**Kick-off: 10 mL glass measuring cylinder**

Teaching and analytical labs want a small glass measuring cylinder that they can read more finely than the usual 0.2 mL steps. It will be a middle-priced product, at 50,000 a year. We make laboratory glassware. Lathe hands are scarce, so allow one hot joining operation per cylinder. Our moulds open in a straight line, with no side-moving parts.

**Measuring**
- It contains 10 mL of water at 20 °C. Every mark is true within 0.1 mL.
- Steps are 0.15 mL or finer. The first mark is at 1.4 mL or less, and an overshoot of 0.5 mL can still be read.
- Lines are at most 0.4 mm wide and at least 1 mm apart, centre to centre.
- The user can tell when the eye is level with a mark.

**Size, from the ISO 4788 tall form**
- Overall height: 140 mm at most.
- Inside floor to the 10 mL mark: 65 mm at least.
- Highest mark to rim: 20 mm at least.

**Handling**
- It stands empty on a 15 degree slope, does not rock, and does not roll away when laid on a level bench.
- It fits the 40 mm round pockets of our storage tray.
- It weighs under 35 g empty, to leave room on small balances.
- A 10 mm brush or pipette passes through the mouth.
- It pours into narrow-necked ware without running down the outside.
- It bears 10 N sideways at the rim with the foot held, as happens in a sink.

**Environment**
It meets water, ethanol, bleach, organic solvents and common acids, but not hydrofluoric acid. It is brushed with detergent and autoclaved at 121 °C. The marks must last as long as the glass, and only glass may touch the sample.

**Design reasoning**

**The scale sets the bore**

The finest step and the closest line spacing pull against each other. Steps of 0.15 mL or finer need at least seven divisions per millilitre. Seven give no half-millilitre line. Eight give 0.125 mL, with lines on the half and the quarters. Lines 1 mm apart then need a bore area of 125 mm² or less.

A 12.6 mm bore has π × 12.6² / 4 = 124.7 mm². A millilitre rises 8.02 mm and the lines lie 1.002 mm apart. The 10 mm brush passes.

Tenths would be easier to count. They need 10 mm per millilitre, so a bore of 11.3 mm at most. With a mark at 11 mL and 20 mm of free wall above it, the cylinder would be about 138 mm tall, close to the limit and easier to tip. I take eighths and accept that users must learn them.

**Height**

The inside floor is 8.5 mm above the bench. The 10 mL line is 79.2 mm above the floor, the 11 mL line is 8.0 mm higher, and 24.3 mm of free wall follows. That makes 120 mm. Another 20 mm of free wall would lift the centre of mass and meet no need in the brief.

**One glass body from two pieces**

Pressing the whole cylinder would avoid a seam, but a pressed bore needs draft. Even half a degree a side changes the diameter by 2 × 79 × tan 0.5° = 1.4 mm between the floor and the 10 mL line, so the scale could not be even. Drawn tube has a parallel bore.

The tube could be closed on the lathe and then set on a foot. That adds a hot operation on the lathe, where hands are scarce. So the tube stays open at both ends and the foot carries a pressed floor. One fused seam joins them, and no glue or gasket meets the sample.

Both pieces are borosilicate glass 3.3, which takes the listed liquids and the autoclave. A soda-lime foot would be easier to press, but it expands by about 9 millionths per kelvin against 3.3. Over some 490 K of cooling the mismatch is 0.28%. At 63 GPa, shared between the two sides, that is about 90 MPa, and the seam would crack.

**Wall thickness**

The tube is 16 mm outside with a 1.7 mm wall. A 10 N push at the rim acts 109.8 mm above the seam. The section modulus there is 247 mm³, so the stress is 10 × 109.8 / 247 = 4.4 MPa. I allow 7 MPa for borosilicate in service.

A 1.2 mm wall on the same bore would reach 6.6 MPa, with little left for scratches. A 3 mm wall would make the tube alone weigh 36 g.

**A foot that stands, and can be pressed**

The tube weighs 18.7 g, centred 65 mm up. The foot weighs about 9.2 g, centred about 4 mm up. Together they make 28 g, centred 45 mm above the bench. On a 15 degree slope the foot must reach 45 × tan 15° = 12.1 mm from the axis.

A hexagon 32 mm across flats reaches 14.9 mm at the flats, after its 1 mm edge radius. Bare, it tips at about 18 degrees, and with the guard ring at about 16.5. A 26 mm hexagon would reach only 11.9 mm and fall. A round foot could stand as well, but it would roll. Across its rounded corners the hexagon is 35.6 mm, inside the tray pocket.

The underside is dished 3.5 mm deep and 22 mm across, before its edge is rounded. The cylinder therefore stands on an outer land and cannot rock on its middle. The dish also evens out the glass under the cone and leaves a 5 mm floor.

A hot gob is pressed between a die, which forms the floor, collar, cone and flats, and a plunger, which forms the underside. The flats and collar have 3 degrees of draft. The hexagon's corners have a 4 mm radius, and the cone blends into plate and collar at 2 mm.

**The seam**

The foot ends in a short collar with the tube's own section, 16 mm outside and 12.6 mm inside. Equal walls heat at the same rate and melt right through. Without the collar, the flame would have to heat a thin tube against a thick cone.

The floor radius is 1.7 mm and ends exactly at the seam. The corner can be brushed, and the pressed recess has no straight wall to release. The seam is 10.2 mm above the bench, leaving the flame room above the plate.

**Placing the lines**

The foot holds 0.19 mL below the seam. Water climbing the wall adds an estimated 0.145 mL above the bottom of the meniscus, or 1.16 mm of height. Each line is lowered by that amount and is read at its upper edge.

There are eleven full rings, from 1 to 11 mL. When the eye is level, the front and back of a ring fall into one line. Seven short lines, 4.5 mm long and facing the reader, divide each space. All lines are 0.25 mm wide. The eleventh ring shows how far a user has overshot.

The same screen prints the figures 1 to 11, each just above its ring and beside the short lines, and "10 ml" on the free wall below the guard ring. Without them the eleventh ring could be taken for 10 mL. The model shows the lines only.

The lines are screen-printed in enamel and fired on. Ground lines would last too, but they put notches in loaded glass. The 0.02 mm recess drawn for each line only locates the enamel; nothing is cut.

A fixed scale is not accurate enough. A bore 1% too wide adds 2% of volume, or 0.2 mL at the top. So each fused body is marked at weighed fills of 1 and 10 mL and printed with the screen that fits best. Screens in 0.4% steps leave at most 0.2%, or 0.02 mL. The drawn levels are nominal.

**Pouring**

One sector of the rim is reheated and pushed out into a V, with flanks at 35 degrees to its centre line. Before blending it starts 4.2 mm below the rim; after fire-polishing it projects 2.2 mm. The flanks gather the stream and the tip carries it clear of the wall. A plain rim would let it spread and run back.

The spout uses only the glass already there. The wall at its nose is 1.7 × cos 32.7° = 1.4 mm. It sits over a corner of the foot, so the scale faces out over a flat.

**The guard ring**

A bare rim would take the blow when the cylinder falls, and broken glass cuts. So a split ring of ETFE plastic, 28 mm outside and 4 mm high, goes round the free wall 8 mm below the rim. ETFE withstands the listed liquids and the autoclave. With the cylinder lying spout down, the tip stays about 1.7 mm off a flat bench.

The ring's gap is 12 mm wide and sits at the spout. The spout is 10.6 mm wide with its blends, so the ring slides straight down past it. The ring is moulded with a 15.5 mm bore, so the 16 mm tube springs it open and friction holds it. The model shows it sprung open, with a 0.06 mm overlap that stands for the grip. At 121 °C it grows by only about 0.2 mm.

It weighs 2.3 g and lifts the centre of mass to (28 × 45 + 2.3 × 110) / 30.3 = 50 mm. On a 15 degree slope the foot must then reach 50 × tan 15° = 13.4 mm, and it reaches 14.9 mm.

**Bought parts and order of work**

The tube is bought drawn and sorted by bore, from 12.40 to 12.60 mm. A wider bore would crowd the lines, and a narrower one would carry the eleventh ring too near the rim. The only other bought component is the guard ring.

1. Press and anneal the foot. Cut the tube, polish its rim and form the spout.
2. Chuck both on one axis, with the spout over a corner, and fuse them.
3. Anneal the body near 560 °C and check it under polarised light.
4. Weigh the two fills, print the scale and fire it.
5. Verify by weighing dry and filled, slide on the guard ring with its gap at the spout, then pack.

**Check against the brief**

*Accuracy:* to be tested by weighing; screen choice takes 0.02 mL of the 0.1 mL. *Steps:* met, 0.125 mL. *First mark:* met, 1 mL. *Overshoot:* met, to 11 mL. *Line width:* met as drawn, 0.25 mm. *Eye level:* met. The short lines have no back half, so there the user judges by the nearest ring, up to 4 mm away. With the eye 250 mm from the tube and the meniscus 8 mm behind the line, that shifts the reading by at most 4 × 8 / 250 = 0.13 mm, or 0.016 mL, about an eighth of a step.

*Line spacing:* met, 1.002 mm at the widest bore, with almost no margin. A wider bore would bring the lines closer, so 12.60 mm is the upper sorting limit, not the middle of the range.

*Height:* met, 120 mm. *Floor to 10 mL:* met, 79.2 mm. *Highest mark to rim:* met, 24.3 mm, or 21.5 mm at the narrowest bore.

*Slope:* met, about 16.5 degrees with the guard ring. *Rocking:* to be tested; the outer land must be pressed flat. *Rolling:* met on a level bench by the flats. *Tray:* met, 35.6 mm. *Mass:* met, 30 g with the guard ring, or 31 g at the narrowest bore. *Mouth:* met, 12.4 mm or more. *Side load:* met, 4.4 MPa.

*Clean pouring:* to be tested. *Liquids and autoclave:* the glass and the ETFE suit them; enamel life and the ring's grip after autoclaving are to be tested. *Only glass on the sample:* met; the enamel and the guard ring are outside. *One hot join and straight-opening moulds:* met. *Cost:* not costed; two weighed fills per cylinder are the labour to watch.

Three weak spots remain:
- Eighths depart from the 0.2 mL steps of ISO 4788, so the scale cannot be sold as conforming.
- A film stays behind after pouring, so the cylinder delivers slightly less than it contains.
- A sideways touch of 0.30 × 14.9 / 120 = 0.04 N at the rim starts to tip it when empty. Broken glass cuts, so before release toppling tests must show that the guard ring saves the rim.

design.py (build123d, millimetres) builds the pieces and their assembly, and ends with product, the parts list, where each made piece names the folder of its shop programs. Its other words: bodies: what moves as one, the first standing still; joins: how the copies of a body hold; order: each copy with the way it comes from, and how far; carries: the load of its use; yearly: how many are made in a year; spec: the ratings, loads, sizes and flows of such a product.

FILE: design.py
from math import degrees, pi, radians, sin, tan

from build123d import *


GLASS = "borosilicate glass 3.3"
HEIGHT = 120  # ISO 4788 tall form, 10 mL: 140 at most

# Tube
TUBE_D = 16
WALL = 1.7  # glass apparatus: 1.2 at least
BORE = TUBE_D - 2 * WALL  # the widest that sorting lets through
RIM_R = 0.6  # fire-polished

# Foot
FOOT_FLATS = 32  # before draft and edge radius
FOOT_CORNER_R = 4
PLATE_H = 3.2
EDGE_R = 1
DRAFT = 3
CONE_D = 26.5
CONE_H = 7.5
CONE_R = 15  # the cone's flank bulges
BLEND_R = 2
HOLLOW_D = 22
HOLLOW_H = 3.5  # evens the cone's wall and leaves a flat land to stand on
FLOOR = 8.5
FLOOR_R = WALL
FOOT_H = FLOOR + FLOOR_R  # a collar of the tube's own section, so that the seam melts right through
NECK_D = TUBE_D + 2 * (FOOT_H - CONE_H) * tan(radians(DRAFT))
TUBE_H = HEIGHT - FOOT_H

# Spout
SPOUT_OUT = 2.7
SPOUT_H = 4.2
SPOUT_NOSE_R = 3.2
SPOUT_FLANK = 35  # half the angle of the V
SPOUT_BLEND_R = 3

# Guard ring, drawn as sprung onto the tube
GUARD_D = 28
GUARD_BORE = TUBE_D - 0.06  # the overlap stands for its grip; moulded to 15.5
GUARD_H = 4
GUARD_Z = HEIGHT - 12
GUARD_GAP = 12  # lets the spout through
GUARD_END_R = 0.5

# Graduation: to contain water at 20 C, read with the bottom of the meniscus on a line's upper edge
CAPACITY_ML = 10
RINGS = 11  # one past the capacity; they run on round the back
DIVISIONS = 8  # 0.125 mL and 1 mm a line, where ISO 4788 has 0.2 mL
MENISCUS_ML = 0.145  # water that stands above the bottom of the meniscus in this bore
LINE_W = 0.25
LINE_DEPTH = 0.02  # the lines are enamel fired on unbroken glass, and are sunk in the model only
TICK_L = 4.5
BORE_AREA = pi * BORE**2 / 4
ML_RISE = 1000 / BORE_AREA
FLOOR_FILLET_VOLUME = pi * FLOOR_R**2 * (BORE * (1 - pi / 4) - FLOOR_R * (5 / 3 - pi / 2))
COLLAR_ML = (BORE_AREA * FLOOR_R - FLOOR_FILLET_VOLUME) / 1000  # what the foot holds below the seam


def line_level(ml):
    """The height of a line's middle above the seam, such that its upper edge reads ml."""
    return (ml - COLLAR_ML - MENISCUS_ML) * ML_RISE - LINE_W / 2


RING_LEVELS = [line_level(ml) for ml in range(1, RINGS + 1)]
TICK_LEVELS = [line_level(ml + k / DIVISIONS) for ml in range(1, RINGS) for k in range(1, DIVISIONS)]


def make_foot():
    with BuildPart() as foot:
        # Hexagonal plate
        with BuildSketch():
            hexagon = RegularPolygon(FOOT_FLATS / 2, 6, major_radius=False)
            fillet(hexagon.vertices(), FOOT_CORNER_R)
        extrude(amount=PLATE_H, taper=DRAFT)
        levels = foot.edges().group_by(Axis.Z)
        fillet(levels[0] + levels[-1], EDGE_R)
        # Cone, and the collar that carries the tube
        with BuildSketch(Plane.XZ) as cone:
            with BuildLine():
                RadiusArc((NECK_D / 2, CONE_H), (CONE_D / 2, PLATE_H), CONE_R)
                Polyline((CONE_D / 2, PLATE_H), (0, PLATE_H), (0, FOOT_H), (TUBE_D / 2, FOOT_H), (NECK_D / 2, CONE_H))
            make_face()
            fillet(cone.vertices().group_by(Axis.Y)[1], BLEND_R)
        revolve()
        plate_top = foot.faces().filter_by(Plane.XY).sort_by(Axis.Z)[1]
        fillet(plate_top.inner_wires()[0].edges(), BLEND_R)
        # Floor, rounded into the bore
        with BuildSketch(Plane.XZ):
            with Locations((0, FLOOR)):
                room = Rectangle(BORE / 2, BORE, align=Align.MIN)
            fillet(room.vertices().group_by(Axis.Y)[0].sort_by(Axis.X)[-1], FLOOR_R)
        revolve(mode=Mode.SUBTRACT)
        # Hollow underside
        with BuildSketch(Plane.XZ):
            with BuildLine():
                TangentArc((0, HOLLOW_H), (HOLLOW_D / 2, 0), tangent=(1, 0))
                Polyline((HOLLOW_D / 2, 0), (0, 0), (0, HOLLOW_H))
            make_face()
        revolve(mode=Mode.SUBTRACT)
        land = foot.faces().filter_by(Plane.XY).sort_by(Axis.Z)[0]
        fillet(land.inner_wires()[0].edges(), BLEND_R)
    return foot.part


def spout_wedge(inset):
    """A round-nosed V that leans out toward -x: the spout's outside, or its channel one wall in."""
    nose_x = -TUBE_D / 2 - SPOUT_OUT + SPOUT_NOSE_R
    apex_x = nose_x - (SPOUT_NOSE_R - inset) / sin(radians(SPOUT_FLANK))
    back_x = -TUBE_D / 4
    half_w = (back_x - apex_x) * tan(radians(SPOUT_FLANK))
    slope = Vector(SPOUT_OUT, 0, -SPOUT_H)
    with BuildPart() as wedge:
        with BuildSketch(Plane.XY.offset(TUBE_H)):
            vee = Polygon((apex_x, 0), (back_x, -half_w), (back_x, half_w), align=None)
            fillet(vee.vertices().sort_by(Axis.X)[0], SPOUT_NOSE_R - inset)
        extrude(amount=1.5 * slope.length, dir=slope)
    return wedge.part


def make_tube():
    spout, channel = spout_wedge(0), spout_wedge(WALL)
    with BuildPart() as tube:
        # Outside and spout
        with BuildSketch():
            Circle(TUBE_D / 2)
        extrude(amount=TUBE_H)
        add(spout)
        fillet(tube.edges(Select.NEW).filter_by_position(Axis.Z, 0, TUBE_H - RIM_R), SPOUT_BLEND_R)
        # Bore, open at both ends
        Hole(BORE / 2)
        add(channel, mode=Mode.SUBTRACT)
        fillet(tube.edges(Select.NEW).filter_by_position(Axis.Z, 0, TUBE_H - RIM_R), SPOUT_BLEND_R + WALL)
        # Rim
        fillet(tube.faces().sort_by(Axis.Z)[-1].edges(), RIM_R)
        # A ring at each millilitre, and short lines across the front
        for levels, arc in (RING_LEVELS, 360), (TICK_LEVELS, degrees(2 * TICK_L / TUBE_D)):
            with BuildSketch(Plane.XZ.rotated((0, 0, -90 - arc / 2))):
                with Locations([(TUBE_D / 2, z) for z in levels]):
                    Rectangle(2 * LINE_DEPTH, LINE_W)
            revolve(revolution_arc=arc, mode=Mode.SUBTRACT)
    return tube.part


def make_guard():
    with BuildPart() as guard:
        with BuildSketch():
            Circle(GUARD_D / 2)
            Circle(GUARD_BORE / 2, mode=Mode.SUBTRACT)
            Rectangle(GUARD_D, GUARD_GAP, align=(Align.MAX, Align.CENTER), mode=Mode.SUBTRACT)
        extrude(amount=GUARD_H)
        fillet(guard.edges().filter_by(Axis.Z).filter_by_position(Axis.X, -GUARD_D / 2, 0), GUARD_END_R)
    return guard.part


if __name__ == "__main__":
    foot, tube, guard = make_foot(), make_tube(), make_guard()
    assembly = Compound(children=[
        Location((0, 0, 0)) * foot,  # Foot-1
        Location((0, 0, FOOT_H)) * tube,  # Tube-1
        Location((0, 0, GUARD_Z)) * guard,  # Guard-1
    ])

# Handling
GRAMS = 30
EMPTY_N = GRAMS * 9.81e-3
FILLED_N = (GRAMS + CAPACITY_ML) * 9.81e-3
GRIP = [0, -TUBE_D / 2, 0.6 * HEIGHT]

product = {
    "name": "Glass graduated measuring cylinder, 10 mL",
    "yearly": 50000,
    "pieces": {
        "Foot": {"folder": "foot", "material": GLASS, "finish": "clear"},
        "Tube": {"folder": "tube", "material": GLASS, "finish": "clear"},  # its lines are blue enamel
        "Guard": {"folder": "guard", "material": "ETFE", "finish": "white"},  # bought
    },
    "bodies": {"cylinder": ["Foot-1", "Tube-1", "Guard-1"]},
    "joins": [
        ["Tube-1", "Foot-1", "weld"],  # butt-fused on the glass lathe, whose chucks centre both; spout over a corner
        ["Guard-1", "Tube-1", "press"],  # moulded to a 15.5 mm bore, so it grips
    ],
    "order": [
        {"put": ["Foot-1"]},
        {"put": ["Tube-1"], "from": [0, 0, 1], "travel": 20},
        {"put": ["Guard-1"], "from": [0, 0, 1], "travel": 20},
    ],
    "carries": [{"on": ["Foot-1"], "newtons": FILLED_N - EMPTY_N}],  # the sample
    "spec": {
        "size": [None, FOOT_FLATS, HEIGHT],
        "grams": GRAMS,
        "mates": [],  # no ground joint, thread or other standard face
        "wetted": ["Tube-1", "Foot-1"],
        "meets": ["water", "ethanol", "bleach", "solvents", "autoclave"],
        "range_c": [5, 121],
        "acts": [
            {"act": "lift", "mate": "bench", "from": 0, "to": 50, "grip": "Tube-1", "at": GRIP, "by": ["weight"],
             "curve": [[0, 0], [1, EMPTY_N], [50, EMPTY_N]], "source": "worked"},
            {"act": "set down", "mate": "bench", "from": 50, "to": 0, "grip": "Tube-1", "at": GRIP, "by": ["weight"],
             "curve": [[50, -EMPTY_N], [1, -EMPTY_N], [0, 0]], "source": "worked"},
            {"act": "lift filled", "mate": "bench", "from": 0, "to": 150, "grip": "Tube-1", "at": GRIP, "by": ["weight", "liquid"],
             "curve": [[0, 0], [1, FILLED_N], [150, FILLED_N]], "source": "worked"},
            # Free turns in the hand, in degrees and N mm: there is no joint, and nothing fits into the mate
            {"act": "pour", "mate": "beaker", "from": 0, "to": 110, "grip": "Tube-1", "at": GRIP, "by": ["weight", "liquid"],
             "curve": [[0, 0], [30, 4.5], [60, 7.7], [73, 8.4], [80, 8.6], [90, 6.5], [110, 6.1]], "source": "worked"},  # flows from 73
            {"act": "invert to drain", "mate": "drying rack", "from": 0, "to": 180, "grip": "Tube-1", "at": GRIP, "by": ["weight"],
             "curve": [[0, 0], [45, 4.6], [90, 6.5], [135, 4.6], [180, 0]], "source": "worked"},
        ],
    },
}
